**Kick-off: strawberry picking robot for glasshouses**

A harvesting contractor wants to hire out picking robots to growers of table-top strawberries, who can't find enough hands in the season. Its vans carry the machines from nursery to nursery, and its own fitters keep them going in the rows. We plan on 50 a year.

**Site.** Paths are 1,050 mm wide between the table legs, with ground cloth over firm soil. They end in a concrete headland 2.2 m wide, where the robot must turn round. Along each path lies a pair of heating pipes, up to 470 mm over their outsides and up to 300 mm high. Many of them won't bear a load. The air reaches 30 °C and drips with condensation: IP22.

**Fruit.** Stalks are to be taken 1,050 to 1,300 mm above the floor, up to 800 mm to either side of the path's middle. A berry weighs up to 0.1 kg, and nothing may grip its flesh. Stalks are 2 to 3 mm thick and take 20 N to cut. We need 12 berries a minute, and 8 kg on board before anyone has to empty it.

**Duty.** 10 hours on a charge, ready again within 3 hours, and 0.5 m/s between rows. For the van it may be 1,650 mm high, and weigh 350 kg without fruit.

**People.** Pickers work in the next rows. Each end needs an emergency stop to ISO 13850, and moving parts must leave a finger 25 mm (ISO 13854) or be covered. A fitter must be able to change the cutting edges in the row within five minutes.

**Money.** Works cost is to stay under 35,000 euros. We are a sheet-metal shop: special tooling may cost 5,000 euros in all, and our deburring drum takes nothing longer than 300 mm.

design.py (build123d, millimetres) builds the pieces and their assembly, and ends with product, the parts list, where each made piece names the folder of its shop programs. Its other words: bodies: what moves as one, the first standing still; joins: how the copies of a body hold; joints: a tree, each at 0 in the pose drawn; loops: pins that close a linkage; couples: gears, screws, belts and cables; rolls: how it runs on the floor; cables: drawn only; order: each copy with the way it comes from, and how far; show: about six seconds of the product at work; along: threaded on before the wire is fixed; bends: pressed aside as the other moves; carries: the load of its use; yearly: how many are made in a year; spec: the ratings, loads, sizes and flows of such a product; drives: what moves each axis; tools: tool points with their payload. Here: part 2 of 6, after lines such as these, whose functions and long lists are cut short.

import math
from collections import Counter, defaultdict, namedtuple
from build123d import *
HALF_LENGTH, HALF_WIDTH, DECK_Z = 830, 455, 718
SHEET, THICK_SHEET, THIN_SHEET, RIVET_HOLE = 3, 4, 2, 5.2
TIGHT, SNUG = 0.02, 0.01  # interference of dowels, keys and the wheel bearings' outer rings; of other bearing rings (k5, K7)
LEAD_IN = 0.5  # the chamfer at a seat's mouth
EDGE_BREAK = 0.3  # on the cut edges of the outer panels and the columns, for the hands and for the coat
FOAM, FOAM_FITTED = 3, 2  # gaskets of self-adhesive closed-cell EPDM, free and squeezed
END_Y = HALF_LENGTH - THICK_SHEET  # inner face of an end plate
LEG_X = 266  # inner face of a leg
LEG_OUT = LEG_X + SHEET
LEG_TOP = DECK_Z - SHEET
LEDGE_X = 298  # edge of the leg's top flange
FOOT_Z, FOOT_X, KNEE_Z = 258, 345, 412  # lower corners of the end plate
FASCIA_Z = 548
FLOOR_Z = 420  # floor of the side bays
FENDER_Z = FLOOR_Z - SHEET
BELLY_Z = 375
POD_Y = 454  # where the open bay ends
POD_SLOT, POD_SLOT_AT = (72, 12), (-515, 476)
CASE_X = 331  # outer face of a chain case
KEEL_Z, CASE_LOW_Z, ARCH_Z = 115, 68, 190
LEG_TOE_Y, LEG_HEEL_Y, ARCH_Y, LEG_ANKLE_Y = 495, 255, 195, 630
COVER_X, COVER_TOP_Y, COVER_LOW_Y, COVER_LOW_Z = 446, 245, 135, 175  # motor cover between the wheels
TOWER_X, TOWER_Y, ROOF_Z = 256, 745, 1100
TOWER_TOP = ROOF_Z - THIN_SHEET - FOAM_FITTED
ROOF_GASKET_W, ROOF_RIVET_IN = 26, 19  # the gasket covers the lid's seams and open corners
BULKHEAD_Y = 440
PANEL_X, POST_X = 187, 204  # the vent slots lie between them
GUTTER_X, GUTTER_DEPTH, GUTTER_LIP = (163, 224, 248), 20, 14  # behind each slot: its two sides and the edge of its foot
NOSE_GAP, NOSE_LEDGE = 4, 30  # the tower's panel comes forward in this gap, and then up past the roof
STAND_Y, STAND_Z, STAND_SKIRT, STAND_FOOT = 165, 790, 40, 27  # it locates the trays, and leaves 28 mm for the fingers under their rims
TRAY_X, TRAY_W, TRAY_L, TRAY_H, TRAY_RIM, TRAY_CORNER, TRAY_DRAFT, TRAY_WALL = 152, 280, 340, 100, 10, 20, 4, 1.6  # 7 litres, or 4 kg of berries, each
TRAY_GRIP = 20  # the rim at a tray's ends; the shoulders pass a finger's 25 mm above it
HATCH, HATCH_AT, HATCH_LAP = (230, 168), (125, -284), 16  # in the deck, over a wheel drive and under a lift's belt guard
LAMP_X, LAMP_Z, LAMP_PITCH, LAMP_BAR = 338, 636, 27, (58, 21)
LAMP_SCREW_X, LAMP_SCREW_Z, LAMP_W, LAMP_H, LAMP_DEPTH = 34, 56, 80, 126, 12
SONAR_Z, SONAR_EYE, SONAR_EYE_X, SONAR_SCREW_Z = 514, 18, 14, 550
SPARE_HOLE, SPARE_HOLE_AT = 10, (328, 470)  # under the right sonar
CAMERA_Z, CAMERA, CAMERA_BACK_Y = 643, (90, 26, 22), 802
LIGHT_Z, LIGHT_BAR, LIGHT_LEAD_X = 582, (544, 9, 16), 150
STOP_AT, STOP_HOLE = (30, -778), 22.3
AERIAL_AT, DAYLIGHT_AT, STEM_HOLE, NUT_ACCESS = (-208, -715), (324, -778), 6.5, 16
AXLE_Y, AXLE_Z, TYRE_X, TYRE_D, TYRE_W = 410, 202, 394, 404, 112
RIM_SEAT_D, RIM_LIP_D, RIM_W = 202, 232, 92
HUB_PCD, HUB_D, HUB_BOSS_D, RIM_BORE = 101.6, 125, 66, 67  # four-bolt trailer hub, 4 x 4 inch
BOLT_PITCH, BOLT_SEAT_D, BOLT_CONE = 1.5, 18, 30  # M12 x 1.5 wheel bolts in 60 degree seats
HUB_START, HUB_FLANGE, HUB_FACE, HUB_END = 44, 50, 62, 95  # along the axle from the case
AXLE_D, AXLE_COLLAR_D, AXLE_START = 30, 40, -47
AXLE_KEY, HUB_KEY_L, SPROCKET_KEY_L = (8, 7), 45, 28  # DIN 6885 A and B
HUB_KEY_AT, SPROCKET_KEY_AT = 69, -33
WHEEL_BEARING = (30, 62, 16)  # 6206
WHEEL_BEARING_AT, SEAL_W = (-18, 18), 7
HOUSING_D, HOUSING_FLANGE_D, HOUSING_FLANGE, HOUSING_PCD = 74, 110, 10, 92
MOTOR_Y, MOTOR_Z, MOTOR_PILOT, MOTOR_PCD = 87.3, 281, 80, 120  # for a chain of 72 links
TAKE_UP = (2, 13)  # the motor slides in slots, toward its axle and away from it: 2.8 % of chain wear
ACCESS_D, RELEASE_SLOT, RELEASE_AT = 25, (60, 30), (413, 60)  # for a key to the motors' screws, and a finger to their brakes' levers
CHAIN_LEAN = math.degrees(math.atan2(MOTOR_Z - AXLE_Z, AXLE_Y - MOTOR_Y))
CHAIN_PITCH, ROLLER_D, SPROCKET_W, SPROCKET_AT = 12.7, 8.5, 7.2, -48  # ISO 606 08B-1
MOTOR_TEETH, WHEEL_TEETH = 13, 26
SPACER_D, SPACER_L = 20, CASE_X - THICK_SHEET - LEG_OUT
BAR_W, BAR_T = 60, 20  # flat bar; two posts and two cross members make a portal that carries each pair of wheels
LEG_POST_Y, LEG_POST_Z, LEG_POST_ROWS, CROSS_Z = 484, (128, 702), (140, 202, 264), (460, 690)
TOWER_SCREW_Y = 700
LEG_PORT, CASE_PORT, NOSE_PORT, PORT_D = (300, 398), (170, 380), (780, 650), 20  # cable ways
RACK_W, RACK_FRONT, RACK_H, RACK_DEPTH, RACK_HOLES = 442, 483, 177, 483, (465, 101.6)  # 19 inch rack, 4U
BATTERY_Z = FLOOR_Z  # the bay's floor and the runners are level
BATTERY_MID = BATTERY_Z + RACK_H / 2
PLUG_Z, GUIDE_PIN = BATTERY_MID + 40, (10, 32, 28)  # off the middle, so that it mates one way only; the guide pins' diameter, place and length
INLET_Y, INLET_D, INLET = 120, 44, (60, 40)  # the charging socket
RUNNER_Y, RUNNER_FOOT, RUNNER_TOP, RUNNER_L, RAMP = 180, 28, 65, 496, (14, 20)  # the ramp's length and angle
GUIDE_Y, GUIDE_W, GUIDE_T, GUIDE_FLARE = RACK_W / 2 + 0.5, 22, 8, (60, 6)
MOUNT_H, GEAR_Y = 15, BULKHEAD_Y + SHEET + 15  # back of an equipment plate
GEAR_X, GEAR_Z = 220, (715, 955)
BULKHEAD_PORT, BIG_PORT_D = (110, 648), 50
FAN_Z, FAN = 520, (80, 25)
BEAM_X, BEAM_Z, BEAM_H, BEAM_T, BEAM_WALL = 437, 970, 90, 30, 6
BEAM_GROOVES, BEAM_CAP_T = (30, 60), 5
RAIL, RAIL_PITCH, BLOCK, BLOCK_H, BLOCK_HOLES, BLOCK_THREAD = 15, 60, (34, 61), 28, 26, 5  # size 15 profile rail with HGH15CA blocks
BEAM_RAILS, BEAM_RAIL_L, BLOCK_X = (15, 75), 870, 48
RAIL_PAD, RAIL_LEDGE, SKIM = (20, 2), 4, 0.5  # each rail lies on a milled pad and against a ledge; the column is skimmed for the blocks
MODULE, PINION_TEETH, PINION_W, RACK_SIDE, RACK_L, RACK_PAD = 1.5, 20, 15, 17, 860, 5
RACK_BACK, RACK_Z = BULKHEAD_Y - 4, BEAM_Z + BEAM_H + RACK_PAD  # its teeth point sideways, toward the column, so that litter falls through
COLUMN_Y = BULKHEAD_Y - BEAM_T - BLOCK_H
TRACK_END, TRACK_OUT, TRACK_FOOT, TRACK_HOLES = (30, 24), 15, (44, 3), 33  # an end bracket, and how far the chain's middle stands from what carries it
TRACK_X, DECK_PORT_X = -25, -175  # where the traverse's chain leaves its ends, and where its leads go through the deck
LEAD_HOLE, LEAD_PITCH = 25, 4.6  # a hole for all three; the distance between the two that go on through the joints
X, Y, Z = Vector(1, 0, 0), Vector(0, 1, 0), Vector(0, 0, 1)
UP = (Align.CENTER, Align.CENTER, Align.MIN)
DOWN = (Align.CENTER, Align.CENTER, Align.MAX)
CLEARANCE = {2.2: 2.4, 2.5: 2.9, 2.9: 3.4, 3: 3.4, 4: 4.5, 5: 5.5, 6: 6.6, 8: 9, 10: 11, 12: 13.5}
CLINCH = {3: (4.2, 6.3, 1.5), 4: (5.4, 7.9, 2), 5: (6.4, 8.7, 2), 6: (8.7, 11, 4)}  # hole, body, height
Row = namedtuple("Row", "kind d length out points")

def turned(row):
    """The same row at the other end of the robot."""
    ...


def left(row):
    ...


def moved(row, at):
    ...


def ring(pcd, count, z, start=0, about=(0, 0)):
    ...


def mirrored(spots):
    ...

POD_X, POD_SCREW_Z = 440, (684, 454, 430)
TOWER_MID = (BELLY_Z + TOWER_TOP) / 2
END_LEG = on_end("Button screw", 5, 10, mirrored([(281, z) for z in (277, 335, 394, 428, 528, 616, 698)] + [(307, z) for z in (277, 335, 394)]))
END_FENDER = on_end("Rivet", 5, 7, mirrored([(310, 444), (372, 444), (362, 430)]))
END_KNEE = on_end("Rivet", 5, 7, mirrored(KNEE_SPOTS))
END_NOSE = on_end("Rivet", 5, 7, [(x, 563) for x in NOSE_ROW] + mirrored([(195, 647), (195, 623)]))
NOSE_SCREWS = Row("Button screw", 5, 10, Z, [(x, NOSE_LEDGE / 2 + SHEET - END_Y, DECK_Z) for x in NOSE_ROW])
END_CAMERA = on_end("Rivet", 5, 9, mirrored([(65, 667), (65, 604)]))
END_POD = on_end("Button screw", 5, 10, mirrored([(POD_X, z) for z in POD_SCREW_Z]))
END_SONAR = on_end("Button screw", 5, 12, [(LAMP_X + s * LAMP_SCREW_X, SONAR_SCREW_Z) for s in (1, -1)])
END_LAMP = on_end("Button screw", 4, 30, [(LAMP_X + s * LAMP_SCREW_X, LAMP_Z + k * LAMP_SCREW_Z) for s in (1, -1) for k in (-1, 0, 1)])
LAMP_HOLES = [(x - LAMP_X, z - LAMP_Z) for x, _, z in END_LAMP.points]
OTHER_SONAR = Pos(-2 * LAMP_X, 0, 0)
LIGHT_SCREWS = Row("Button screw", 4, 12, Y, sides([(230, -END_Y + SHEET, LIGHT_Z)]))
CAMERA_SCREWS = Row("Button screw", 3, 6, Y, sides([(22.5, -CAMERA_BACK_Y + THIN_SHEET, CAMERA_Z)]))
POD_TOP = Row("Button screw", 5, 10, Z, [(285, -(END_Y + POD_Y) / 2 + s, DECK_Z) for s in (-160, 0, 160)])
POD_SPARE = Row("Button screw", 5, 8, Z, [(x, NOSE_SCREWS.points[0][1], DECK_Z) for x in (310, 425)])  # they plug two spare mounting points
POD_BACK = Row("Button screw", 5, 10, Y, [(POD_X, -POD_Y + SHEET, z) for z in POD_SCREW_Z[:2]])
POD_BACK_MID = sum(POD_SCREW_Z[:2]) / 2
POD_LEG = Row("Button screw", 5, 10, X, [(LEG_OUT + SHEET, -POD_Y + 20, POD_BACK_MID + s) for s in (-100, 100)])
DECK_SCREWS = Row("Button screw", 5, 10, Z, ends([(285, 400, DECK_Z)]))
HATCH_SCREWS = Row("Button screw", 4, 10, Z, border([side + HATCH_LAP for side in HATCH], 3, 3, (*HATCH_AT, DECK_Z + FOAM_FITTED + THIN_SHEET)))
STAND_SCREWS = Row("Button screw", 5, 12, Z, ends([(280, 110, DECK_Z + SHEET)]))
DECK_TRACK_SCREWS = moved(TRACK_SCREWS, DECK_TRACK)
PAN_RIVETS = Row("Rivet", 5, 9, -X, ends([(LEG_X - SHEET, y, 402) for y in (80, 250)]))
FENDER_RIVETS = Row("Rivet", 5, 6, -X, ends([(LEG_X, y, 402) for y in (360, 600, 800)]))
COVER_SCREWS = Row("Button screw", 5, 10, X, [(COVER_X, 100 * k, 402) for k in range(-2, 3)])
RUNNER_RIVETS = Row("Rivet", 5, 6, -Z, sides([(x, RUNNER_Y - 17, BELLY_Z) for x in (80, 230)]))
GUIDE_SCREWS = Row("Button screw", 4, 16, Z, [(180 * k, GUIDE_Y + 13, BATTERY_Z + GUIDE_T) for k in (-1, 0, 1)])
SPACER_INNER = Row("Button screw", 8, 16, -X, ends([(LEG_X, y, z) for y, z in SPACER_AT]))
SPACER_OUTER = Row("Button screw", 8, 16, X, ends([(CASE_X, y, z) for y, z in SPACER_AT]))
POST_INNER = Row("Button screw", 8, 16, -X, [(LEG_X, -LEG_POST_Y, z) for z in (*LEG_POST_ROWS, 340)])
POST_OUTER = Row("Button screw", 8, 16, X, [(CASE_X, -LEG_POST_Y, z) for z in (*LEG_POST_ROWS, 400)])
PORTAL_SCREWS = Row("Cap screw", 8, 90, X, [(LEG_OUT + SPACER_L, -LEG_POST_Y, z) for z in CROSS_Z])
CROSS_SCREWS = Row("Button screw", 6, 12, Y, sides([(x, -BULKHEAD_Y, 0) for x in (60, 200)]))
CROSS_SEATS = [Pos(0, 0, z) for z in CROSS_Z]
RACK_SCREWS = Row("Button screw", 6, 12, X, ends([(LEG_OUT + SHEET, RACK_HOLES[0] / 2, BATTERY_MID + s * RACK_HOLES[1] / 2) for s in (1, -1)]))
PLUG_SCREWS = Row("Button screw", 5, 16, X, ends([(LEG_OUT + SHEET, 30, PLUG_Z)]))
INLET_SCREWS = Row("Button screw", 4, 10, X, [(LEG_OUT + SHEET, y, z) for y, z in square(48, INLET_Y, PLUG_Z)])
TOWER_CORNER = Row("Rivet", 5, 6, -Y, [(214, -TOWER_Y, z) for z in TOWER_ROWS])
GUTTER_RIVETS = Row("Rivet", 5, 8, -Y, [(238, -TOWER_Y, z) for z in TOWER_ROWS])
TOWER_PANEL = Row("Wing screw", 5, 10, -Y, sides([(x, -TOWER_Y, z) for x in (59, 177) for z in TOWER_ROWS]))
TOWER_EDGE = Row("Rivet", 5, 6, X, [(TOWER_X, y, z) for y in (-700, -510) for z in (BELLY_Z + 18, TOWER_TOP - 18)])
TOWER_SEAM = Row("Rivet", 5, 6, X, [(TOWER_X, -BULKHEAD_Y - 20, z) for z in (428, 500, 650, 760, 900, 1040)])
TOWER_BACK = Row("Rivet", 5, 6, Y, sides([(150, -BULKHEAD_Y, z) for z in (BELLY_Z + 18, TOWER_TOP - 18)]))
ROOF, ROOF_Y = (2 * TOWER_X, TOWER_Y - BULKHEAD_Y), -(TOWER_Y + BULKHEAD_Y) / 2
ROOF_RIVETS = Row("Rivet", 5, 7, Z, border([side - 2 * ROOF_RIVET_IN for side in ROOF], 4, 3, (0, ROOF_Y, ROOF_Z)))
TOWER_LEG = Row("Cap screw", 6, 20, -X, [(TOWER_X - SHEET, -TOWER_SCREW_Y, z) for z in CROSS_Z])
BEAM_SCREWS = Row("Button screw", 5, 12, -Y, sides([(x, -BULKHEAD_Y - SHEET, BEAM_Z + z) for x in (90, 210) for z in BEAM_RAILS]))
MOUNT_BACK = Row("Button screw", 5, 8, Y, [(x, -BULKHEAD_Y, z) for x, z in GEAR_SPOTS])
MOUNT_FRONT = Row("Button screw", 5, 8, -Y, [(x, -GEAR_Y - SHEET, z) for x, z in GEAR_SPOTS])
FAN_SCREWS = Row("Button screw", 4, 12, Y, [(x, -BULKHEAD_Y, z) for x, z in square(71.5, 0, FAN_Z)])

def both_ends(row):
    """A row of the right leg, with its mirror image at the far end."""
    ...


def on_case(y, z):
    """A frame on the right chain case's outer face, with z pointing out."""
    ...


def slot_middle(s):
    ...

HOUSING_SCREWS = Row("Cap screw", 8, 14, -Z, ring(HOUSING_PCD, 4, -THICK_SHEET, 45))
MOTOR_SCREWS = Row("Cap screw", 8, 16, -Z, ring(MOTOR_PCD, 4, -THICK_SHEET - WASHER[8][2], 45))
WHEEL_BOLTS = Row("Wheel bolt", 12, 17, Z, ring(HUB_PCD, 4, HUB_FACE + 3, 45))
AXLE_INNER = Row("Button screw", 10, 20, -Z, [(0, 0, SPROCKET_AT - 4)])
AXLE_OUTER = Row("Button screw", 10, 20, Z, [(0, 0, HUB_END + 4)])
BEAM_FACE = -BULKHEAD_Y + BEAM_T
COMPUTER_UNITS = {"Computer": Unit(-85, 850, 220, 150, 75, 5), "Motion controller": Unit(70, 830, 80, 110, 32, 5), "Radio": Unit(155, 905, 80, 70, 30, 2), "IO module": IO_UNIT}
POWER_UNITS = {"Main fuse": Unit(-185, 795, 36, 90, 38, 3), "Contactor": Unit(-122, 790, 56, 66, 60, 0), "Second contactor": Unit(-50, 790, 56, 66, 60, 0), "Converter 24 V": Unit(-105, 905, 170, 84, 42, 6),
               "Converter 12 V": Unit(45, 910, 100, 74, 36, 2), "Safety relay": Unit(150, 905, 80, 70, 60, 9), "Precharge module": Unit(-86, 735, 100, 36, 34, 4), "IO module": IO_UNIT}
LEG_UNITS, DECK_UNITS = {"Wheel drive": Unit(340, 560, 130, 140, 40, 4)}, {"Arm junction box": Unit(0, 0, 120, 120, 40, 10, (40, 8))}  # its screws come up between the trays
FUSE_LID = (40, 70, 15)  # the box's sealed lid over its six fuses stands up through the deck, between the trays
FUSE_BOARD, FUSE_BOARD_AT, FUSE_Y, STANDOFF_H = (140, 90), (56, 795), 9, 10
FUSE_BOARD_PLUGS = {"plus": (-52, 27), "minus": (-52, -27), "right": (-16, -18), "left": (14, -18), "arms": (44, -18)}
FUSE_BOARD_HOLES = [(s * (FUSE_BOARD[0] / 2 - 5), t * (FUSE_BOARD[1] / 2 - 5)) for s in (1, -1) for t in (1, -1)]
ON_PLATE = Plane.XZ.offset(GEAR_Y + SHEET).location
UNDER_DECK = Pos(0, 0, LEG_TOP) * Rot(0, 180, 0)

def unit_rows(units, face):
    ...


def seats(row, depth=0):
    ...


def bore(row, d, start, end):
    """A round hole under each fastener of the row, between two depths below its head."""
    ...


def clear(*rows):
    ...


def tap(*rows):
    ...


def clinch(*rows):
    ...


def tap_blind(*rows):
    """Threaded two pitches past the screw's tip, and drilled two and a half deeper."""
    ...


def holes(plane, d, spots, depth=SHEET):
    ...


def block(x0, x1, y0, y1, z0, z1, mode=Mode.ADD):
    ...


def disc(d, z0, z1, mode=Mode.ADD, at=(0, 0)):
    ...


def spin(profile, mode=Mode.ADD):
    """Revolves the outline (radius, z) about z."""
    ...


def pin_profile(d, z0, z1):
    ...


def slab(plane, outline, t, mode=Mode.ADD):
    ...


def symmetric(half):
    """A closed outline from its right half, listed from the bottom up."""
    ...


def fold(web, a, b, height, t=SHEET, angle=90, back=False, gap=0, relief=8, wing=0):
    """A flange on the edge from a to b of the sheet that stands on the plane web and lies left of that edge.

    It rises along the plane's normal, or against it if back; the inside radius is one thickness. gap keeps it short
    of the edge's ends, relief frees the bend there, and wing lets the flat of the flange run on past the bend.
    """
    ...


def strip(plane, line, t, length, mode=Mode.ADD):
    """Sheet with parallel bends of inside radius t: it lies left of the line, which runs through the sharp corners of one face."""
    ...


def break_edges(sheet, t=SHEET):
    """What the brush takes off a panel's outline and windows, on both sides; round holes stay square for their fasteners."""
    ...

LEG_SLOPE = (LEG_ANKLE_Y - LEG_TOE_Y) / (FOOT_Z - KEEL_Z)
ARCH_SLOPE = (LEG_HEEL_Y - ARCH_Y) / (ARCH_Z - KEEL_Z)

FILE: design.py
def make_chain_case(brushed=True):
    wall = Plane.YZ.offset(CASE_X - THICK_SHEET)
    depth, rise = CASE_X - LEG_OUT - 0.5, KEEL_Z - CASE_LOW_Z
    toe, heel = (LEG_TOE_Y - rise * LEG_SLOPE, CASE_LOW_Z), (LEG_HEEL_Y + rise * ARCH_SLOPE, CASE_LOW_Z)
    shin_z = BELLY_Z + 10
    shin = (LEG_TOE_Y + (shin_z - KEEL_Z) * LEG_SLOPE, shin_z)
    flip = lambda p: (-p[0], p[1])
    with BuildPart() as case:
        with BuildSketch(wall):
            Polygon(*symmetric([(ARCH_Y, ARCH_Z), heel, toe, shin, (shin[0], FENDER_Z)]), align=None)
            with Locations(*mirrored([(AXLE_Y, AXLE_Z)])):
                Circle(HOUSING_D / 2 + 0.15, mode=Mode.SUBTRACT)
            for s in (1, -1):
                with Locations(Pos(*tuple(slot_middle(s).position)[1:]) * Rot(0, 0, -s * CHAIN_LEAN)):
                    SlotCenterToCenter(sum(TAKE_UP), MOTOR_PILOT + 0.6, mode=Mode.SUBTRACT)
                    with Locations(*[p[:2] for p in MOTOR_SCREWS.points]):
                        SlotCenterToCenter(sum(TAKE_UP), CLEARANCE[MOTOR_SCREWS.d], mode=Mode.SUBTRACT)
            with Locations(*mirrored([CASE_PORT])):
                Circle(PORT_D / 2, mode=Mode.SUBTRACT)
        extrude(amount=THICK_SHEET)
        for a, b, gap in ((toe, shin, 22), (flip(shin), flip(toe), 22), (flip((ARCH_Y, ARCH_Z)), (ARCH_Y, ARCH_Z), 9)):
            fold(wall, a, b, depth, THICK_SHEET, back=True, gap=gap, relief=gap + 5)
        for s in (1, -1):  # the keel slopes up to the leg plate, clear of the pipes
            flange = Plane((CASE_X, s * toe[0], toe[1]), x_dir=-X, z_dir=(0, s, -LEG_SLOPE))
            slab(flange.offset(-THICK_SHEET - 0.5), [(u, s * v) for u, v in ((22, 0), (22, 9), (depth + 1, rise * math.hypot(1, LEG_SLOPE)), (depth + 1, 0))], THICK_SHEET + 1, Mode.SUBTRACT)
        keel = math.degrees(math.atan2(depth, rise))
        for a, b in ((heel, toe), (flip(toe), flip(heel))):
            fold(wall, a, b, math.hypot(depth, rise) - 4, THICK_SHEET, 180 - keel, back=True, gap=18, relief=30)
        clear(SPACER_OUTER, both_ends(POST_OUTER), both_ends(moved(HOUSING_SCREWS, on_case(AXLE_Y, AXLE_Z))))
        if brushed:
            break_edges(case, THICK_SHEET)
    return case.part


SPACER_THREAD = Row("Button screw", SPACER_INNER.d, SPACER_INNER.length - SHEET, -Z, [(0, 0, 0)])


def make_case_spacer():
    with BuildPart() as spacer:
        spin(pin_profile(SPACER_D, 0, SPACER_L))
        tap_blind(SPACER_THREAD, SPACER_THREAD._replace(out=Z, points=[(0, 0, SPACER_L)]))
    return spacer.part


def make_leg_post():  # carries a wheel's overhang up to the cross members
    with BuildPart() as post:
        block(LEG_OUT, LEG_OUT + SPACER_L, -LEG_POST_Y - BAR_T / 2, -LEG_POST_Y + BAR_T / 2, *LEG_POST_Z)
        tap_blind(POST_INNER, POST_OUTER)
        clear(PORTAL_SCREWS)
    return post.part


CROSS_X, CROSS_Y = TOWER_X - SHEET, BULKHEAD_Y + SHEET
CROSS_ENDS = PORTAL_SCREWS._replace(points=[(LEG_OUT + SPACER_L, -LEG_POST_Y, 0)])


def make_cross_member():
    with BuildPart() as member:
        block(-CROSS_X, CROSS_X, -CROSS_Y, -CROSS_Y - BAR_W, -BAR_T / 2, BAR_T / 2)
        tap_blind(CROSS_ENDS, left(CROSS_ENDS), CROSS_SCREWS)
    return member.part


def make_fender(brushed=True):
    floor = Plane.XY.offset(FENDER_Z)
    edge, lip, notch = HALF_WIDTH - SHEET - 0.5, COVER_X - SHEET, LEG_X + 34
    half = [(edge, -END_Y), (edge, -COVER_TOP_Y - 5), (lip, -COVER_TOP_Y - 5)]
    inner = [(notch, END_Y), (notch, END_Y - 7), (LEG_OUT, END_Y - 7)]
    with BuildPart() as fender:
        slab(floor, half + [(x, -y) for x, y in reversed(half)] + inner + [(x, -y) for x, y in reversed(inner)], SHEET)
        fold(floor, (notch, -END_Y), (POD_X - 18, -END_Y), 40, relief=4)
        fold(floor, (POD_X - 18, END_Y), (notch, END_Y), 40, relief=4)
        fold(floor, (lip, -COVER_TOP_Y), (lip, COVER_TOP_Y), 29, back=True, gap=22, relief=4)
        breaks = [END_Y - 10, LEG_POST_Y + BAR_T / 2 + 5, LEG_POST_Y - BAR_T / 2 - 5, LEG_PORT[0] + 25, LEG_PORT[0] - 25]
        breaks += [-y for y in reversed(breaks)]
        for a, b in zip(breaks[::2], breaks[1::2]):
            fold(floor, (LEG_OUT, a), (LEG_OUT, b), 29, back=True, relief=4)
        for y in (LEG_POST_Y, -LEG_POST_Y):
            block(LEG_X, LEG_OUT + SPACER_L + 1, y - BAR_T / 2 - 1, y + BAR_T / 2 + 1, FENDER_Z, FLOOR_Z, Mode.SUBTRACT)
        clear(END_FENDER, turned(END_FENDER), PAN_RIVETS, FENDER_RIVETS)
        clinch(COVER_SCREWS)
        if brushed:
            break_edges(fender)
    return fender.part


def make_motor_cover(brushed=True):
    face = Plane.YZ.offset(COVER_X - SHEET)
    low, top = (COVER_LOW_Y, COVER_LOW_Z), (COVER_TOP_Y, FENDER_Z - 1)
    flip = lambda p: (-p[0], p[1])
    with BuildPart() as cover:
        slab(face, symmetric([low, top]), SHEET)
        for a, b in ((flip(low), low), (low, top), (flip(top), flip(low))):
            fold(face, a, b, COVER_X - CASE_X - 1, back=True, gap=7, relief=10)
        with BuildSketch(Plane.XY.offset(COVER_LOW_Z)), Locations(*[(RELEASE_AT[0], s * RELEASE_AT[1]) for s in (1, -1)]):
            SlotOverall(*RELEASE_SLOT, 90)
        extrude(amount=SHEET, mode=Mode.SUBTRACT)
        clear(COVER_SCREWS)
        if brushed:
            break_edges(cover)
    return cover.part


def make_end_plate(brushed=True):
    face = Plane.XZ.offset(END_Y)
    with BuildPart() as plate:
        with BuildSketch(face) as outline:
            Polygon(*symmetric([(LEG_X, FASCIA_Z), (LEG_X, FOOT_Z), (FOOT_X, FOOT_Z), (HALF_WIDTH, KNEE_Z), (HALF_WIDTH, DECK_Z)]), align=None)
            fillet(outline.vertices(), 3)
            with Locations((LAMP_X, LAMP_Z)), GridLocations(0, LAMP_PITCH, 1, 4):
                RectangleRounded(*LAMP_BAR, 9, mode=Mode.SUBTRACT)
            with Locations(*mirrored([(LAMP_X + s * SONAR_EYE_X, SONAR_Z) for s in (1, -1)])):
                Circle(SONAR_EYE / 2 + 0.5, mode=Mode.SUBTRACT)
            with Locations((0, CAMERA_Z)):
                SlotOverall(CAMERA[0] + 2, CAMERA[2] + 2, mode=Mode.SUBTRACT)
            with Locations((LIGHT_LEAD_X, LIGHT_Z)):
                Circle(4, mode=Mode.SUBTRACT)
            with Locations(SPARE_HOLE_AT):
                Circle(SPARE_HOLE / 2, mode=Mode.SUBTRACT)
        extrude(amount=THICK_SHEET, dir=face.z_dir)
        clear(END_LEG, END_FENDER, END_KNEE, END_NOSE, END_CAMERA, END_POD, END_SONAR, moved(END_SONAR, OTHER_SONAR), END_LAMP, LIGHT_SCREWS)
        if brushed:
            break_edges(plate, THICK_SHEET)
    return plate.part


def make_nose_channel(brushed=True):
    with BuildPart() as nose:
        strip(Plane.YZ.offset(1 - LEG_X), [(NOSE_LEDGE - END_Y, LEG_TOP), (-END_Y, LEG_TOP), (-END_Y, FASCIA_Z), (-TOWER_Y - NOSE_GAP, FASCIA_Z)], SHEET, 2 * LEG_X - 2)
        with BuildSketch(Plane.XZ.offset(END_Y)):
            with Locations((0, CAMERA_Z)):
                SlotOverall(CAMERA[0] + 2, CAMERA[2] + 2)
            with Locations((LIGHT_LEAD_X, LIGHT_Z)):
                Circle(4)
        extrude(amount=-SHEET, mode=Mode.SUBTRACT)
        clear(END_NOSE, END_CAMERA, LIGHT_SCREWS)
        clinch(NOSE_SCREWS)
        if brushed:
            break_edges(nose)
    return nose.part


def make_nose_deck(brushed=True):
    with BuildPart() as deck:
        block(1 - LEG_X, LEG_X - 1, -END_Y, -TOWER_Y - NOSE_GAP, LEG_TOP, DECK_Z)
        fillet(deck.edges().filter_by(Axis.Z), 2)
        holes(Plane.XY.offset(LEG_TOP), STOP_HOLE, [STOP_AT])
        clear(NOSE_SCREWS)
        if brushed:
            break_edges(deck)
    return deck.part


def make_camera_bracket():
    back, foot, wall = THIN_SHEET - CAMERA_BACK_Y, SHEET + THIN_SHEET - END_Y, CAMERA[0] / 2 + 7
    with BuildPart() as bracket:
        strip(Plane.XY.offset(594), [(76, foot), (wall, foot), (wall, back), (-wall, back), (-wall, foot), (-76, foot)], THIN_SHEET, 83)
        holes(Plane.XZ.offset(-back), 12, [(0, CAMERA_Z)], THIN_SHEET)
        clear(END_CAMERA, CAMERA_SCREWS)
    return bracket.part


def make_knee():
    """The splash guard behind the end plate's slanted edge: x runs in from that edge, z along it."""
    with BuildPart() as knee:
        strip(Plane.XY.offset(-78), [(0, 130), (0, 0), (32, 0)], SHEET, 156)
        holes(Plane.XZ.offset(-SHEET), RIVET_HOLE, [(20, s) for s in (-68, 0, 68)])
    return knee.part


def plain_pod(brushed):
    wall = Plane.YZ.offset(HALF_WIDTH - SHEET)
    with BuildPart() as pod:
        slab(wall, [(-END_Y, FENDER_Z), (-POD_Y, FENDER_Z), (-POD_Y, DECK_Z), (-END_Y, DECK_Z)], SHEET)
        fold(wall, (-POD_Y, DECK_Z), (-END_Y, DECK_Z), HALF_WIDTH - LEG_X, back=True, gap=7, wing=7)
        fold(wall, (-POD_Y, FLOOR_Z + 1), (-POD_Y, DECK_Z - 8), 27, back=True, relief=4)
        fold(wall, (-END_Y, DECK_Z - 8), (-END_Y, FLOOR_Z + 1), 27, back=True, relief=4)
        with BuildSketch(wall), Locations(POD_SLOT_AT):
            SlotOverall(*POD_SLOT, 90)
        extrude(amount=SHEET, mode=Mode.SUBTRACT)
        clear(POD_TOP)
        clinch(END_POD, POD_BACK, POD_SPARE)
        if brushed:
            break_edges(pod)
    return pod.part


def make_pod(brushed=True):
    with BuildPart() as pod:
        add(plain_pod(brushed))
        holes(Plane.XY.offset(LEG_TOP), STEM_HOLE, [DAYLIGHT_AT])
    return pod.part


def make_left_pod(brushed=True):
    with BuildPart() as pod:
        add(mirror(plain_pod(brushed), Plane.YZ, mode=Mode.PRIVATE))
    return pod.part


def make_pod_back():
    face = Plane.XZ.offset(POD_Y - SHEET)
    low, top = FLOOR_Z, 2 * POD_BACK_MID - FLOOR_Z
    with BuildPart() as back:
        slab(face, [(LEG_OUT, low + 10), (LEDGE_X + 2, low + 10), (LEDGE_X + 2, low), (HALF_WIDTH, low), (HALF_WIDTH, top), (LEDGE_X + 2, top), (LEDGE_X + 2, top - 10), (LEG_OUT, top - 10)], SHEET)
        fold(face, (LEG_OUT, top - 10), (LEG_OUT, low + 10), 30, back=True)
        clear(POD_BACK, POD_LEG)
    return back.part


def make_belly_pan(brushed=True):
    pan = Plane.XY.offset(BELLY_Z)
    end, side = BULKHEAD_Y - 4, LEG_PORT[0] - 25
    with BuildPart() as belly:
        with BuildSketch(pan):
            Rectangle(2 * LEG_X, 2 * end)
            with GridLocations(400, 700, 2, 2):
                Circle(5, mode=Mode.SUBTRACT)  # drains
        extrude(amount=SHEET)
        for s in (1, -1):
            fold(pan, (s * LEG_X, -s * side), (s * LEG_X, s * side), 40, relief=4)
            fold(pan, (s * LEG_X, s * end), (-s * LEG_X, s * end), 25, gap=16, relief=4)
        clear(PAN_RIVETS, turned(PAN_RIVETS), RUNNER_RIVETS, turned(RUNNER_RIVETS))
        if brushed:
            break_edges(belly)
    return belly.part


def make_runner():  # the battery slides on it
    low, top, end = BELLY_Z + SHEET, Plane.XY.offset(BATTERY_Z - SHEET), RUNNER_L / 2
    web, edge = RUNNER_Y + SHEET, RUNNER_Y + RUNNER_TOP
    with BuildPart() as runner:
        strip(Plane.YZ.offset(-end), [(RUNNER_Y - RUNNER_FOOT, low), (web, low), (web, BATTERY_Z - SHEET), (edge, BATTERY_Z - SHEET)], SHEET, RUNNER_L)
        for a, b in (((end, web + 13), (end, edge)), ((-end, edge), (-end, web + 13))):
            fold(top, a, b, RAMP[0], angle=RAMP[1], back=True, relief=4)
        clear(RUNNER_RIVETS)
        clinch(GUIDE_SCREWS)
    return runner.part


def make_battery_guide():  # flared where the battery comes in
    rear, front = LEG_OUT - RACK_DEPTH, RUNNER_L / 2 - 2
    with BuildPart() as guide:
        slab(Plane.XY.offset(BATTERY_Z), [(rear, GUIDE_Y), (front - GUIDE_FLARE[0], GUIDE_Y), (front, GUIDE_Y + GUIDE_FLARE[1]), (front, GUIDE_Y + GUIDE_W), (rear, GUIDE_Y + GUIDE_W)], GUIDE_T)
        clear(GUIDE_SCREWS)
    return guide.part


def make_plug_plate(brushed=True):  # closes the left window and carries the battery's plug and the charging socket
    with BuildPart() as plate:
        with BuildSketch(Plane.YZ.offset(LEG_OUT)):
            with Locations((0, BATTERY_MID)):
                RectangleRounded(RACK_FRONT + 4, RACK_H - 1, 3)
            with Locations((INLET_Y, PLUG_Z)):
                Circle(INLET_D / 2 + 0.5, mode=Mode.SUBTRACT)
        extrude(amount=SHEET)
        clear(RACK_SCREWS, PLUG_SCREWS, INLET_SCREWS)
        if brushed:
            break_edges(plate)
    return plate.part


def make_deck(brushed=True):
    top = Plane.XY.offset(LEG_TOP)
    end = BULKHEAD_Y - 4
    with BuildPart() as deck:
        with BuildSketch(top):
            Rectangle(2 * LEDGE_X, 2 * end)
            with Locations(*[(s * DECK_PORT_X, -s * (COLUMN_Y + TRACK_OUT)) for s in (1, -1)]):
                Circle(LEAD_HOLE / 2, mode=Mode.SUBTRACT)
            with Locations(*[(s * HATCH_AT[0], s * HATCH_AT[1]) for s in (1, -1)]):
                RectangleRounded(*HATCH, 8, mode=Mode.SUBTRACT)
            RectangleRounded(FUSE_LID[0] + 1, FUSE_LID[1] + 1, 4, mode=Mode.SUBTRACT)
        extrude(amount=SHEET)
        for s in (1, -1):
            fold(top, (s * (LEG_X - 8), s * end), (s * (8 - LEG_X), s * end), 24, back=True, relief=4)
        clear(DECK_SCREWS, turned(DECK_SCREWS), STAND_SCREWS, turned(STAND_SCREWS))
        clinch(DECK_TRACK_SCREWS, turned(DECK_TRACK_SCREWS), HATCH_SCREWS, turned(HATCH_SCREWS), *unit_rows(DECK_UNITS, UNDER_DECK))
        if brushed:
            break_edges(deck)
    return deck.part


def hatch_sheet(z, t):
    with BuildSketch(Plane.XY.offset(z)) as outline, Locations(HATCH_AT):
        RectangleRounded(HATCH[0] + 2 * HATCH_LAP, HATCH[1] + 2 * HATCH_LAP, 8)
    extrude(outline.sketch, t)
    clear(HATCH_SCREWS)


def make_deck_hatch():  # with the column over the opening, the belt's guard comes down through it
    with BuildPart() as hatch:
        hatch_sheet(DECK_Z + FOAM_FITTED, THIN_SHEET)
    return hatch.part


def make_hatch_gasket():
    with BuildPart() as gasket:
        hatch_sheet(DECK_Z, FOAM)
        with BuildSketch(Plane.XY.offset(DECK_Z)), Locations(HATCH_AT):
            RectangleRounded(*HATCH, 8)
        extrude(amount=FOAM, mode=Mode.SUBTRACT)
    return gasket.part


def make_tray_stand(brushed=True):
    wall_y, flange_x = STAND_Y - 8, LEDGE_X - 12  # the walls' punch goes between the flanges
    with BuildPart() as stand:
        strip(Plane.XZ.offset(-wall_y), symmetric([(LEDGE_X - STAND_FOOT, DECK_Z), (LEDGE_X, DECK_Z), (LEDGE_X, STAND_Z)]), SHEET, 2 * wall_y)
        block(-flange_x, flange_x, -STAND_Y, STAND_Y, STAND_Z - SHEET, STAND_Z)
        for s in (1, -1):
            fold(Plane.XY.offset(STAND_Z - SHEET), (s * flange_x, s * STAND_Y), (-s * flange_x, s * STAND_Y), STAND_SKIRT, back=True)
        with BuildSketch(Plane.XY.offset(STAND_Z)), Locations((TRAY_X, 0), (-TRAY_X, 0)):
            RectangleRounded(TRAY_W - 2 * TRAY_RIM, TRAY_L - 2 * TRAY_GRIP, 30)
        extrude(amount=-SHEET, mode=Mode.SUBTRACT)
        with BuildSketch(Plane.YZ), Locations((0, (DECK_Z + STAND_Z) / 2)):
            RectangleRounded(2 * STAND_Y - 80, 30, 8)
        extrude(amount=LEDGE_X, both=True, mode=Mode.SUBTRACT)
        clear(STAND_SCREWS, turned(STAND_SCREWS))
        if brushed:
            break_edges(stand)
    return stand.part


def tray_room(grow):
    """The inside of a fruit tray, grown all round."""
    w, l, lean = TRAY_W - 2 * TRAY_RIM - 2 * TRAY_WALL + 2 * grow, TRAY_L - 2 * TRAY_GRIP - 2 * TRAY_WALL + 2 * grow, TRAY_DRAFT
    with BuildPart() as room:
        with BuildSketch(Plane.XY.offset(TRAY_WALL)):
            RectangleRounded(w, l, 28 + grow)
        extrude(amount=-TRAY_H - grow, taper=lean)
        fillet(room.faces().sort_by(Axis.Z)[0].edges(), 14 + grow)
    return room.part


def tray_tool(grow, margin=0):
    """What lies under a tray's inside, or, grown by the wall, under its outside."""
    top = TRAY_WALL - grow
    with BuildPart() as tool:
        block(-TRAY_W / 2 - margin, TRAY_W / 2 + margin, -TRAY_L / 2 - margin, TRAY_L / 2 + margin, -TRAY_H - 20 - grow, top)
        add(tray_room(grow), mode=Mode.SUBTRACT)
        fillet(tool.faces().sort_by(Axis.Z)[-1].inner_wires()[0].edges(), 1.5 + top)
    return tool.part


def make_fruit_tray():
    with BuildPart() as tray:
        add(tray_tool(0))
        add(tray_tool(TRAY_WALL, 5), mode=Mode.SUBTRACT)
        fillet([e for e in tray.edges().filter_by(Axis.Z) if abs(e.center().X) > TRAY_W / 2 - 1], TRAY_CORNER)
    return tray.part


def make_tower_side(brushed=True):
    with BuildPart() as side:
        strip(Plane.XY.offset(BELLY_Z), [(POST_X, -TOWER_Y), (TOWER_X, -TOWER_Y), (TOWER_X, -BULKHEAD_Y)], SHEET, TOWER_TOP - BELLY_Z)
        clear(TOWER_CORNER, GUTTER_RIVETS, TOWER_EDGE, TOWER_SEAM, TOWER_LEG, PORTAL_SCREWS)
        if brushed:
            break_edges(side)
    return side.part


def make_left_tower_side(brushed=True):
    with BuildPart() as side:
        add(mirror(make_tower_side(brushed), Plane.YZ, mode=Mode.PRIVATE))
    return side.part


def make_tower_tray(brushed=True):
    """The tower's lid, under the roof; turned over it is the floor, which drains by its open corners and the hole for the aerial's nut."""
    top = Plane.XY.offset(TOWER_TOP - SHEET)
    x, front, rear = TOWER_X - SHEET, SHEET - TOWER_Y, -BULKHEAD_Y - SHEET
    with BuildPart() as tray:
        slab(top, [(-x, front), (x, front), (x, rear), (-x, rear)], SHEET)
        fold(top, (-x, front), (x, front), 66, back=True, gap=7)
        for a, b in (((x, front), (x, rear)), ((x, rear), (-x, rear)), ((-x, rear), (-x, front))):
            fold(top, a, b, 29, back=True, gap=7)
        holes(top, NUT_ACCESS, [AERIAL_AT])
        clear(TOWER_CORNER, left(TOWER_CORNER), GUTTER_RIVETS, left(GUTTER_RIVETS), TOWER_EDGE, left(TOWER_EDGE), TOWER_BACK, ROOF_RIVETS)
        clinch(TOWER_PANEL)
        if brushed:
            break_edges(tray)
            flat = tray.faces().filter_by(Plane.XY).sort_by(SortBy.AREA)[-2:]
            chamfer([edge for face in flat for hole in face.inner_wires() for edge in hole.edges()], EDGE_BREAK)  # in the floor these holes stay open
    return tray.part


def roof_sheet(z, t):
    with BuildSketch(Plane.XY.offset(z)) as outline, Locations((0, ROOF_Y)):
        RectangleRounded(*ROOF, SHEET)
    extrude(outline.sketch, t)
    clear(ROOF_RIVETS)


def make_tower_roof(brushed=True):
    with BuildPart() as roof:
        roof_sheet(ROOF_Z - THIN_SHEET, THIN_SHEET)
        holes(Plane.XY.offset(ROOF_Z - THIN_SHEET), STEM_HOLE, [AERIAL_AT])
        if brushed:
            break_edges(roof, THIN_SHEET)
    return roof.part


def make_roof_gasket():
    with BuildPart() as gasket:
        roof_sheet(TOWER_TOP, FOAM)
        with BuildSketch(Plane.XY.offset(TOWER_TOP)):
            with Locations((0, ROOF_Y)):
                RectangleRounded(ROOF[0] - 2 * ROOF_GASKET_W, ROOF[1] - 2 * ROOF_GASKET_W, 6)
            with Locations(AERIAL_AT):
                Circle(NUT_ACCESS / 2)
        extrude(amount=FOAM, mode=Mode.SUBTRACT)
    return gasket.part


GUTTER_Y = 2 * SHEET - TOWER_Y + GUTTER_DEPTH  # its back
GUTTER_PORT = ((PANEL_X + POST_X) / 2, NOSE_PORT[1])  # the end's leads leave here, in the shelter of the nose


def make_slot_gutter():  # spray that comes in by a vent slot runs down it to the floor's drains, and the air goes round its lip
    (lip, side, edge), foot, low = GUTTER_X, GUTTER_Y - GUTTER_DEPTH, BELLY_Z + 2 * SHEET + 1
    with BuildPart() as gutter:
        strip(Plane.XY.offset(low), [(edge, foot + THIN_SHEET), (side, foot + THIN_SHEET), (side, GUTTER_Y), (lip, GUTTER_Y), (lip, GUTTER_Y - GUTTER_LIP)], THIN_SHEET, 2 * (TOWER_MID - low))
        holes(Plane.XZ.offset(-GUTTER_Y), LEAD_HOLE, [GUTTER_PORT], THIN_SHEET)
        clear(GUTTER_RIVETS)
    return gutter.part


def make_left_slot_gutter():
    with BuildPart() as gutter:
        add(mirror(make_slot_gutter(), Plane.YZ, mode=Mode.PRIVATE))
    return gutter.part

def make_tower_panel(brushed=True):
    with BuildPart() as panel:
        with BuildSketch(Plane.XZ.offset(TOWER_Y - SHEET)), Locations((0, TOWER_MID)):
            RectangleRounded(2 * PANEL_X, TOWER_TOP - BELLY_Z, 2)
        extrude(amount=SHEET)
        clear(TOWER_PANEL)
        if brushed:
            break_edges(panel)
    return panel.part


def make_bulkhead(brushed=True):
    face = Plane.XZ.offset(BULKHEAD_Y)
    x, low, top = TOWER_X - SHEET, BELLY_Z + 36, TOWER_TOP - 36
    with BuildPart() as bulkhead:
        with BuildSketch(face):
            with Locations((0, TOWER_MID)):
                Rectangle(2 * x, TOWER_TOP - BELLY_Z)
            with Locations(*mirrored([BULKHEAD_PORT])):
                Circle(BIG_PORT_D / 2, mode=Mode.SUBTRACT)
            with Locations((0, FAN_Z)), GridLocations(10, 0, 6, 1):
                SlotOverall(58, 6, 90, mode=Mode.SUBTRACT)  # fan grille
        extrude(amount=SHEET)
        breaks = [low, *[z + s * (BAR_T / 2 + 5) for z in CROSS_Z for s in (-1, 1)], top]
        for a, b in zip(breaks[::2], breaks[1::2]):
            fold(face, (x, a), (x, b), 32, relief=4)
            fold(face, (-x, b), (-x, a), 32, relief=4)
        clear(TOWER_SEAM, left(TOWER_SEAM), TOWER_BACK, BEAM_SCREWS, MOUNT_BACK, FAN_SCREWS, *[moved(CROSS_SCREWS, at) for at in CROSS_SEATS])
        if brushed:
            break_edges(bulkhead)
    return bulkhead.part


def make_tower_spacer():  # between tower and leg
    with BuildPart() as spacer:
        with BuildSketch():
            RectangleRounded(250, 32, 4)
            with GridLocations(TOWER_SCREW_Y - LEG_POST_Y, 0, 2, 1):
                Circle(CLEARANCE[PORTAL_SCREWS.d] / 2, mode=Mode.SUBTRACT)
        extrude(amount=LEG_X - TOWER_X)
    return spacer.part


def equipment_plate(units):
    with BuildSketch(Plane.XZ.offset(GEAR_Y)) as outline, Locations((0, sum(GEAR_Z) / 2)):
        RectangleRounded(2 * GEAR_X, GEAR_Z[1] - GEAR_Z[0], 6)
    extrude(outline.sketch, SHEET)
    clear(MOUNT_FRONT)
    clinch(*unit_rows(units, ON_PLATE))


def make_computer_plate():
    with BuildPart() as plate:
        equipment_plate(COMPUTER_UNITS)
    return plate.part


def make_power_plate():
    with BuildPart() as plate:
        equipment_plate(POWER_UNITS)
        holes(Plane.XZ.offset(GEAR_Y), CLINCH[3][0], [(FUSE_BOARD_AT[0] + x, FUSE_BOARD_AT[1] + z) for x, z in FUSE_BOARD_HOLES])
    return plate.part


def lamp_outline():
    with BuildSketch() as outline:
        RectangleRounded(LAMP_W, LAMP_H, 4)
        with Locations(*LAMP_HOLES):
            Circle(CLEARANCE[4] / 2, mode=Mode.SUBTRACT)
    return outline.sketch


def make_lamp_lens():
    with BuildPart() as lens:
        extrude(lamp_outline(), SHEET)
    return lens.part


def make_lamp_baffle():  # keeps the light of the four bars apart
    with BuildPart() as baffle:
        extrude(lamp_outline(), LAMP_DEPTH)
        with BuildSketch(), GridLocations(0, LAMP_PITCH, 1, 4):
            RectangleRounded(LAMP_BAR[0], LAMP_PITCH - 3, 3)
        extrude(amount=LAMP_DEPTH, mode=Mode.SUBTRACT)
    return baffle.part


def make_status_board():
    with BuildPart() as board:
        extrude(lamp_outline(), 1.6)
    return board.part


def bare_board(size, spots):
    with BuildSketch() as outline:
        RectangleRounded(*size, 3)
        with Locations(*spots):
            Circle(1.6, mode=Mode.SUBTRACT)
    extrude(outline.sketch, 1.6)


def make_fuse_board():
    with BuildPart() as board:
        bare_board(FUSE_BOARD, FUSE_BOARD_HOLES)
        for branch in ("right", "left", "arms"):  # each fuse holder's peg
            disc(2.4, 0, 1.6, Mode.SUBTRACT, (FUSE_BOARD_PLUGS[branch][0], FUSE_Y))
    return board.part


# ---------------------------------------------------------------- wheel drive; z runs out along the axle from the chain case

HOUSING_END = WHEEL_BEARING_AT[1] + WHEEL_BEARING[2] + SEAL_W
COLLAR_AT = WHEEL_BEARING_AT[1] + WHEEL_BEARING[2]
BEARING_GAP = (WHEEL_BEARING_AT[0] + WHEEL_BEARING[2], WHEEL_BEARING_AT[1])


def bearing_housing_profile():
    r, seat, start = HOUSING_D / 2, (WHEEL_BEARING[1] - TIGHT) / 2, WHEEL_BEARING_AT[0]
    return [(seat + 0.8, start), (r - 1, start), (r, start + 1), (r, 0), (HOUSING_FLANGE_D / 2, 0), (HOUSING_FLANGE_D / 2, HOUSING_FLANGE), (r, HOUSING_FLANGE), (r, HOUSING_END - 1), (r - 1, HOUSING_END),
            (seat + 0.8, HOUSING_END), (seat, HOUSING_END - 0.8), (seat, BEARING_GAP[1]), (seat - 3, BEARING_GAP[1]), (seat - 3, BEARING_GAP[0] + 0.3), (seat, BEARING_GAP[0] + 0.3), (seat, start + 0.8)]


def make_bearing_housing():
    with BuildPart() as housing:
        spin(bearing_housing_profile())
        tap(HOUSING_SCREWS)
    return housing.part


AXLE_END, KEY_SEAT, KEYWAY = HUB_END - 1, 4, 3.3  # DIN 6885: depth in the shaft and in the hub
CLOSE = 0.02  # play of a keyed hub, on its shaft and on its key


def axle_profile(stock=0):
    r, seat, collar = AXLE_D / 2, (AXLE_D + SNUG) / 2 + stock, AXLE_COLLAR_D / 2
    return [(0, AXLE_START), (r - 1, AXLE_START), (seat, AXLE_START + 1 + seat - r), (seat, COLLAR_AT), (collar - 1, COLLAR_AT), (collar, COLLAR_AT + 1), (collar, HUB_START), (r, HUB_START), (r, AXLE_END - 1), (r - 1, AXLE_END),
            (0, AXLE_END)]


def key_seats():
    """The sprocket's runs out at the axle's end."""
    with BuildSketch(Plane.YZ.offset(AXLE_D / 2 - KEY_SEAT)) as floors:
        for z, length in ((HUB_KEY_AT, HUB_KEY_L), (SPROCKET_KEY_AT, SPROCKET_KEY_L + AXLE_KEY[0])):
            with Locations((0, z)):
                SlotOverall(length, AXLE_KEY[0] - TIGHT, 90)
    return floors.sketch


def make_axle():
    with BuildPart() as axle:
        spin(axle_profile())
        extrude(key_seats(), KEY_SEAT, mode=Mode.SUBTRACT)
        tap_blind(AXLE_INNER, AXLE_OUTER)
    return axle.part


def bearing_spacer_profile():
    r, (z0, z1) = AXLE_D / 2 + 0.1, BEARING_GAP
    return [(r + 0.3, z0), (19, z0), (19, z1), (r + 0.3, z1), (r, z1 - 0.3), (r, z0 + 0.3)]


def make_bearing_spacer():
    with BuildPart() as spacer:
        spin(bearing_spacer_profile())
    return spacer.part


def keyway(d, width, depth, z0, z1):
    block(0, d / 2 + depth, -width / 2, width / 2, z0, z1, Mode.SUBTRACT)


def hub_profile():
    r, boss, rim = (AXLE_D + CLOSE) / 2, HUB_BOSS_D / 2, HUB_D / 2
    return [(r + LEAD_IN, HUB_START), (boss, HUB_START), (boss, HUB_FLANGE), (rim - LEAD_IN, HUB_FLANGE), (rim, HUB_FLANGE + LEAD_IN), (rim, HUB_FACE - LEAD_IN), (rim - LEAD_IN, HUB_FACE), (boss, HUB_FACE), (boss, HUB_END - 1),
            (boss - 1, HUB_END), (r, HUB_END), (r, HUB_START + LEAD_IN)]


def make_hub():
    with BuildPart() as hub:
        spin(hub_profile())
        keyway(AXLE_D, AXLE_KEY[0] + CLOSE, KEYWAY, HUB_START, HUB_END)
        tap(WHEEL_BOLTS)
    return hub.part


def make_hub_key():
    with BuildPart() as key:
        with BuildSketch(Plane.YZ):
            SlotOverall(HUB_KEY_L, AXLE_KEY[0], 90)
        extrude(amount=AXLE_KEY[1])
    return key.part


def make_square_key(width, height, length):
    with BuildPart() as key:
        block(0, height, -width / 2, width / 2, -length / 2, length / 2)
    return key.part


def make_ring(bore_d, outer_d, width):
    with BuildPart() as part:
        disc(outer_d, 0, width)
        disc(bore_d, 0, width, Mode.SUBTRACT)
    return part.part


def race(bore_d, outer_d):
    return round(bore_d + 0.32 * (outer_d - bore_d), 1)


def make_inner_ring(bore_d, outer_d, width):
    return make_ring(bore_d, race(bore_d, outer_d), width)


def make_outer_ring(bore_d, outer_d, width):
    """With its balls, cage and seals, which stand back from the faces."""
    shoulder = outer_d / 2 - 0.14 * (outer_d - bore_d)
    inner = race(bore_d, outer_d) / 2 + 0.05
    with BuildPart() as part:
        spin([(inner, 0.3), (shoulder, 0.3), (shoulder, 0), (outer_d / 2, 0), (outer_d / 2, width), (shoulder, width), (shoulder, width - 0.3), (inner, width - 0.3)])
    return part.part


def make_axle_seal():
    r, outer = AXLE_COLLAR_D / 2, WHEEL_BEARING[1] / 2
    with BuildPart() as seal:
        spin([(outer - 2, 0), (outer, 0), (outer, SEAL_W), (r + 1, SEAL_W), (r, SEAL_W - 3), (r + 2, SEAL_W - 4), (r + 3, SEAL_W - 2), (outer - 2, SEAL_W - 2)])
    return seal.part


def pitch_radius(teeth):
    return CHAIN_PITCH / 2 / math.sin(math.pi / teeth)


def sprocket(teeth, bore_d, hub_d, length):
    r = pitch_radius(teeth)
    gap = ROLLER_D / 2 + 0.03
    with BuildSketch(Plane.XY.offset(SPROCKET_AT)) as wheel:
        Circle(r + 2.5)
        with PolarLocations(r, teeth):
            Circle(gap, mode=Mode.SUBTRACT)
            Polygon((-1.5, -3.9), (4, -6), (4, 6), (-1.5, 3.9), align=None, mode=Mode.SUBTRACT)
    extrude(wheel.sketch, SPROCKET_W)
    disc(hub_d, SPROCKET_AT, SPROCKET_AT + length)
    disc(bore_d, SPROCKET_AT, SPROCKET_AT + length, Mode.SUBTRACT)


def make_wheel_sprocket():
    with BuildPart() as wheel:
        sprocket(WHEEL_TEETH, AXLE_D + SNUG + CLOSE, 70, WHEEL_BEARING_AT[0] - SPROCKET_AT)
        spin([(20, WHEEL_BEARING_AT[0]), (20, WHEEL_BEARING_AT[0] - 2), (36, WHEEL_BEARING_AT[0] - 2), (36, WHEEL_BEARING_AT[0])], Mode.SUBTRACT)  # it touches the inner ring only
        keyway(AXLE_D, AXLE_KEY[0] + CLOSE, KEYWAY, SPROCKET_AT, 0)
    return wheel.part


SPROCKET_SET_SCREW = Row("Set screw", 5, 6, X, [(12.5 + 6, 0, -28)])


def make_motor_sprocket():
    with BuildPart() as wheel:
        sprocket(MOTOR_TEETH, 20, 37, 28)
        keyway(20, 6, 2.8, SPROCKET_AT, 0)
        bore(SPROCKET_SET_SCREW, 5, -2, 6)
    return wheel.part


CHAIN_SPAN = math.hypot(AXLE_Y - MOTOR_Y, AXLE_Z - MOTOR_Z)


def make_chain():  # its 72 links are drawn as one piece
    """From the motor at the origin to the axle on +x: two rows of plates, and the rollers between them."""
    small, big = pitch_radius(MOTOR_TEETH), pitch_radius(WHEEL_TEETH)
    lean = math.asin((big - small) / CHAIN_SPAN)
    on = lambda x, r, a: Vector(x + r * math.cos(a), r * math.sin(a))
    top = math.pi / 2 + lean
    rollers = [on(0, small, a) for k in range(MOTOR_TEETH) if math.cos(a := 2 * math.pi * k / MOTOR_TEETH) < -0.1]
    rollers += [on(CHAIN_SPAN, big, a) for k in range(WHEEL_TEETH) if math.cos(a := 2 * math.pi * k / WHEEL_TEETH) > -0.15]
    for s in (1, -1):
        a, b = on(0, small, s * top), on(CHAIN_SPAN, big, s * top)
        rollers += [a + (b - a).normalized() * CHAIN_PITCH * (k + 1.4) for k in range(23)]
    with BuildPart() as chain:
        with BuildSketch(Plane.XY.offset(SPROCKET_AT - 3.3), Plane.XY.offset(SPROCKET_AT + SPROCKET_W + 0.3)):
            for grow, mode in ((5.5, Mode.ADD), (-5.5, Mode.SUBTRACT)):
                with BuildLine():
                    ThreePointArc(on(0, small + grow, top), on(0, small + grow, math.pi), on(0, small + grow, -top))
                    Line(on(0, small + grow, -top), on(CHAIN_SPAN, big + grow, -top))
                    ThreePointArc(on(CHAIN_SPAN, big + grow, -top), on(CHAIN_SPAN, big + grow, 0), on(CHAIN_SPAN, big + grow, top))
                    Line(on(CHAIN_SPAN, big + grow, top), on(0, small + grow, top))
                make_face(mode=mode)
        extrude(amount=3, dir=Z)
        with Locations(*[p + Z * (SPROCKET_AT - 0.3) for p in rollers]):
            Cylinder(ROLLER_D / 2, SPROCKET_W + 0.6, align=UP)
    return chain.part


def make_wheel_motor():
    with BuildPart() as motor:
        with BuildSketch():
            RectangleRounded(108, 108, 10)
        extrude(amount=12)
        spin([(10.1, -12), (MOTOR_PILOT / 2, -12), (MOTOR_PILOT / 2, 0), (50, 0), (50, 44), (53, 44), (53, 80), (48, 80), (48, 105), (45, 108), (0, 108), (0, 12), (10.1, 12)])
        disc(20.2, 0, 12, Mode.SUBTRACT)
        block(-14, 14, 40, 62, 52, 80)  # socket
        block(-5, 5, -92, -40, 80, 85)  # the brake's hand release, which latches
        holes(Plane.XY, MOTOR_SCREWS.d, ring(MOTOR_PCD, 4, 0, 45), 12)
    return motor.part


def make_wheel_motor_shaft():
    with BuildPart() as shaft:
        disc(20, SPROCKET_AT, 11.8)
        block(7, 12.5, -3, 3, SPROCKET_AT + 2, SPROCKET_AT + 26)  # key
    return shaft.part


def bolt_cone(z):
    return BOLT_SEAT_D / 2 + z * math.tan(math.radians(BOLT_CONE))


def make_rim():
    seat, lip, w, mid = RIM_SEAT_D / 2, RIM_LIP_D / 2, RIM_W / 2, TYRE_X - CASE_X
    half = [(seat - 2.5, w), (lip - 4, w + 3), (lip, w + 5), (lip, w + 2), (lip - 4, w), (seat, w - 3)]
    with BuildPart() as rim:
        spin([(r, mid + z) for r, z in half] + [(r, mid - z) for r, z in reversed(half)])
        spin([(RIM_BORE / 2, HUB_FACE), (68, HUB_FACE), (82, HUB_FACE + 14), (seat - 1, HUB_FACE + 14), (seat - 1, HUB_FACE + 17), (80.5, HUB_FACE + 17), (66.5, HUB_FACE + 3), (RIM_BORE / 2, HUB_FACE + 3)])
        with Locations(*seats(WHEEL_BOLTS)):
            Cone(bolt_cone(-3), bolt_cone(0), 3, align=DOWN, mode=Mode.SUBTRACT)
        with Locations(Pos(0, seat - 2, mid + 28) * Rot(60, 0, 0)):
            Cylinder(4, 28, align=UP)  # valve
    return rim.part


def make_tyre():
    seat, lip, w, r, bead = RIM_SEAT_D / 2, RIM_LIP_D / 2, TYRE_W / 2, TYRE_D / 2, RIM_W / 2
    lugs, crown = 15, TYRE_D / 2 - 14
    half = [(seat, bead - 3), (lip - 4, bead), (lip + 1, bead + 1), (132, w - 2), (146, w), (162, w - 2), (crown - 11, w - 7), (crown - 3, w - 20), (crown, 16)]
    with BuildPart() as tyre:
        spin([(x, -z) for x, z in half] + half[::-1])
        with BuildPart(mode=Mode.PRIVATE) as lug:
            slab(Plane.YZ.offset(-210), [(33, -6), (19, -9), (-2, 20), (-34, w), (-16, w), (14, 22)], 70)
            slab(Plane.XZ.offset(-40), [(-150, -20), (-r - 2, -20), (-r - 2, 16), (4 - r, 38), (12 - r, w - 4), (-150, w - 4)], 80, Mode.INTERSECT)
            disc(TYRE_D, -w, w, Mode.INTERSECT)
        with PolarLocations(0, lugs, 1):
            add(lug.part)
        with PolarLocations(0, lugs, 1 + 180 / lugs):
            add(mirror(lug.part, Plane.XY, mode=Mode.PRIVATE))
    return tyre.part


# ---------------------------------------------------------------- beam, column and lift

def beam_section():
    """An extrusion with three chambers, two screw ports, two grooves in its outer face, and pads for rails and rack."""
    mid_y = BEAM_FACE - BEAM_T / 2
    with BuildSketch(Plane.YZ.offset(-BEAM_X)) as section:
        with Locations((mid_y, BEAM_Z + BEAM_H / 2)):
            RectangleRounded(BEAM_T, BEAM_H, 1)
            with GridLocations(0, BEAM_H / 3, 1, 3):
                RectangleRounded(BEAM_T - 2 * BEAM_WALL, BEAM_H / 3 - 2 * BEAM_WALL, 1.5, mode=Mode.SUBTRACT)
        with Locations(*[(mid_y, BEAM_Z + z) for z in BEAM_GROOVES]):
            Circle(2.1, mode=Mode.SUBTRACT)
            with Locations((-BEAM_T / 2, 0)):
                RectangleRounded(12, 7, 1, mode=Mode.SUBTRACT)
        with Locations(*[(BEAM_FACE, BEAM_Z + z - RAIL / 2 - RAIL_LEDGE + RAIL_PAD[0] / 2) for z in BEAM_RAILS]):
            RectangleRounded(2 * RAIL_PAD[1], RAIL_PAD[0], 0.5)
        with Locations((RACK_SIDE / 2 - RACK_BACK, BEAM_Z + BEAM_H)):
            RectangleRounded(RACK_SIDE, 2 * RACK_PAD, 0.5)
    return section.sketch
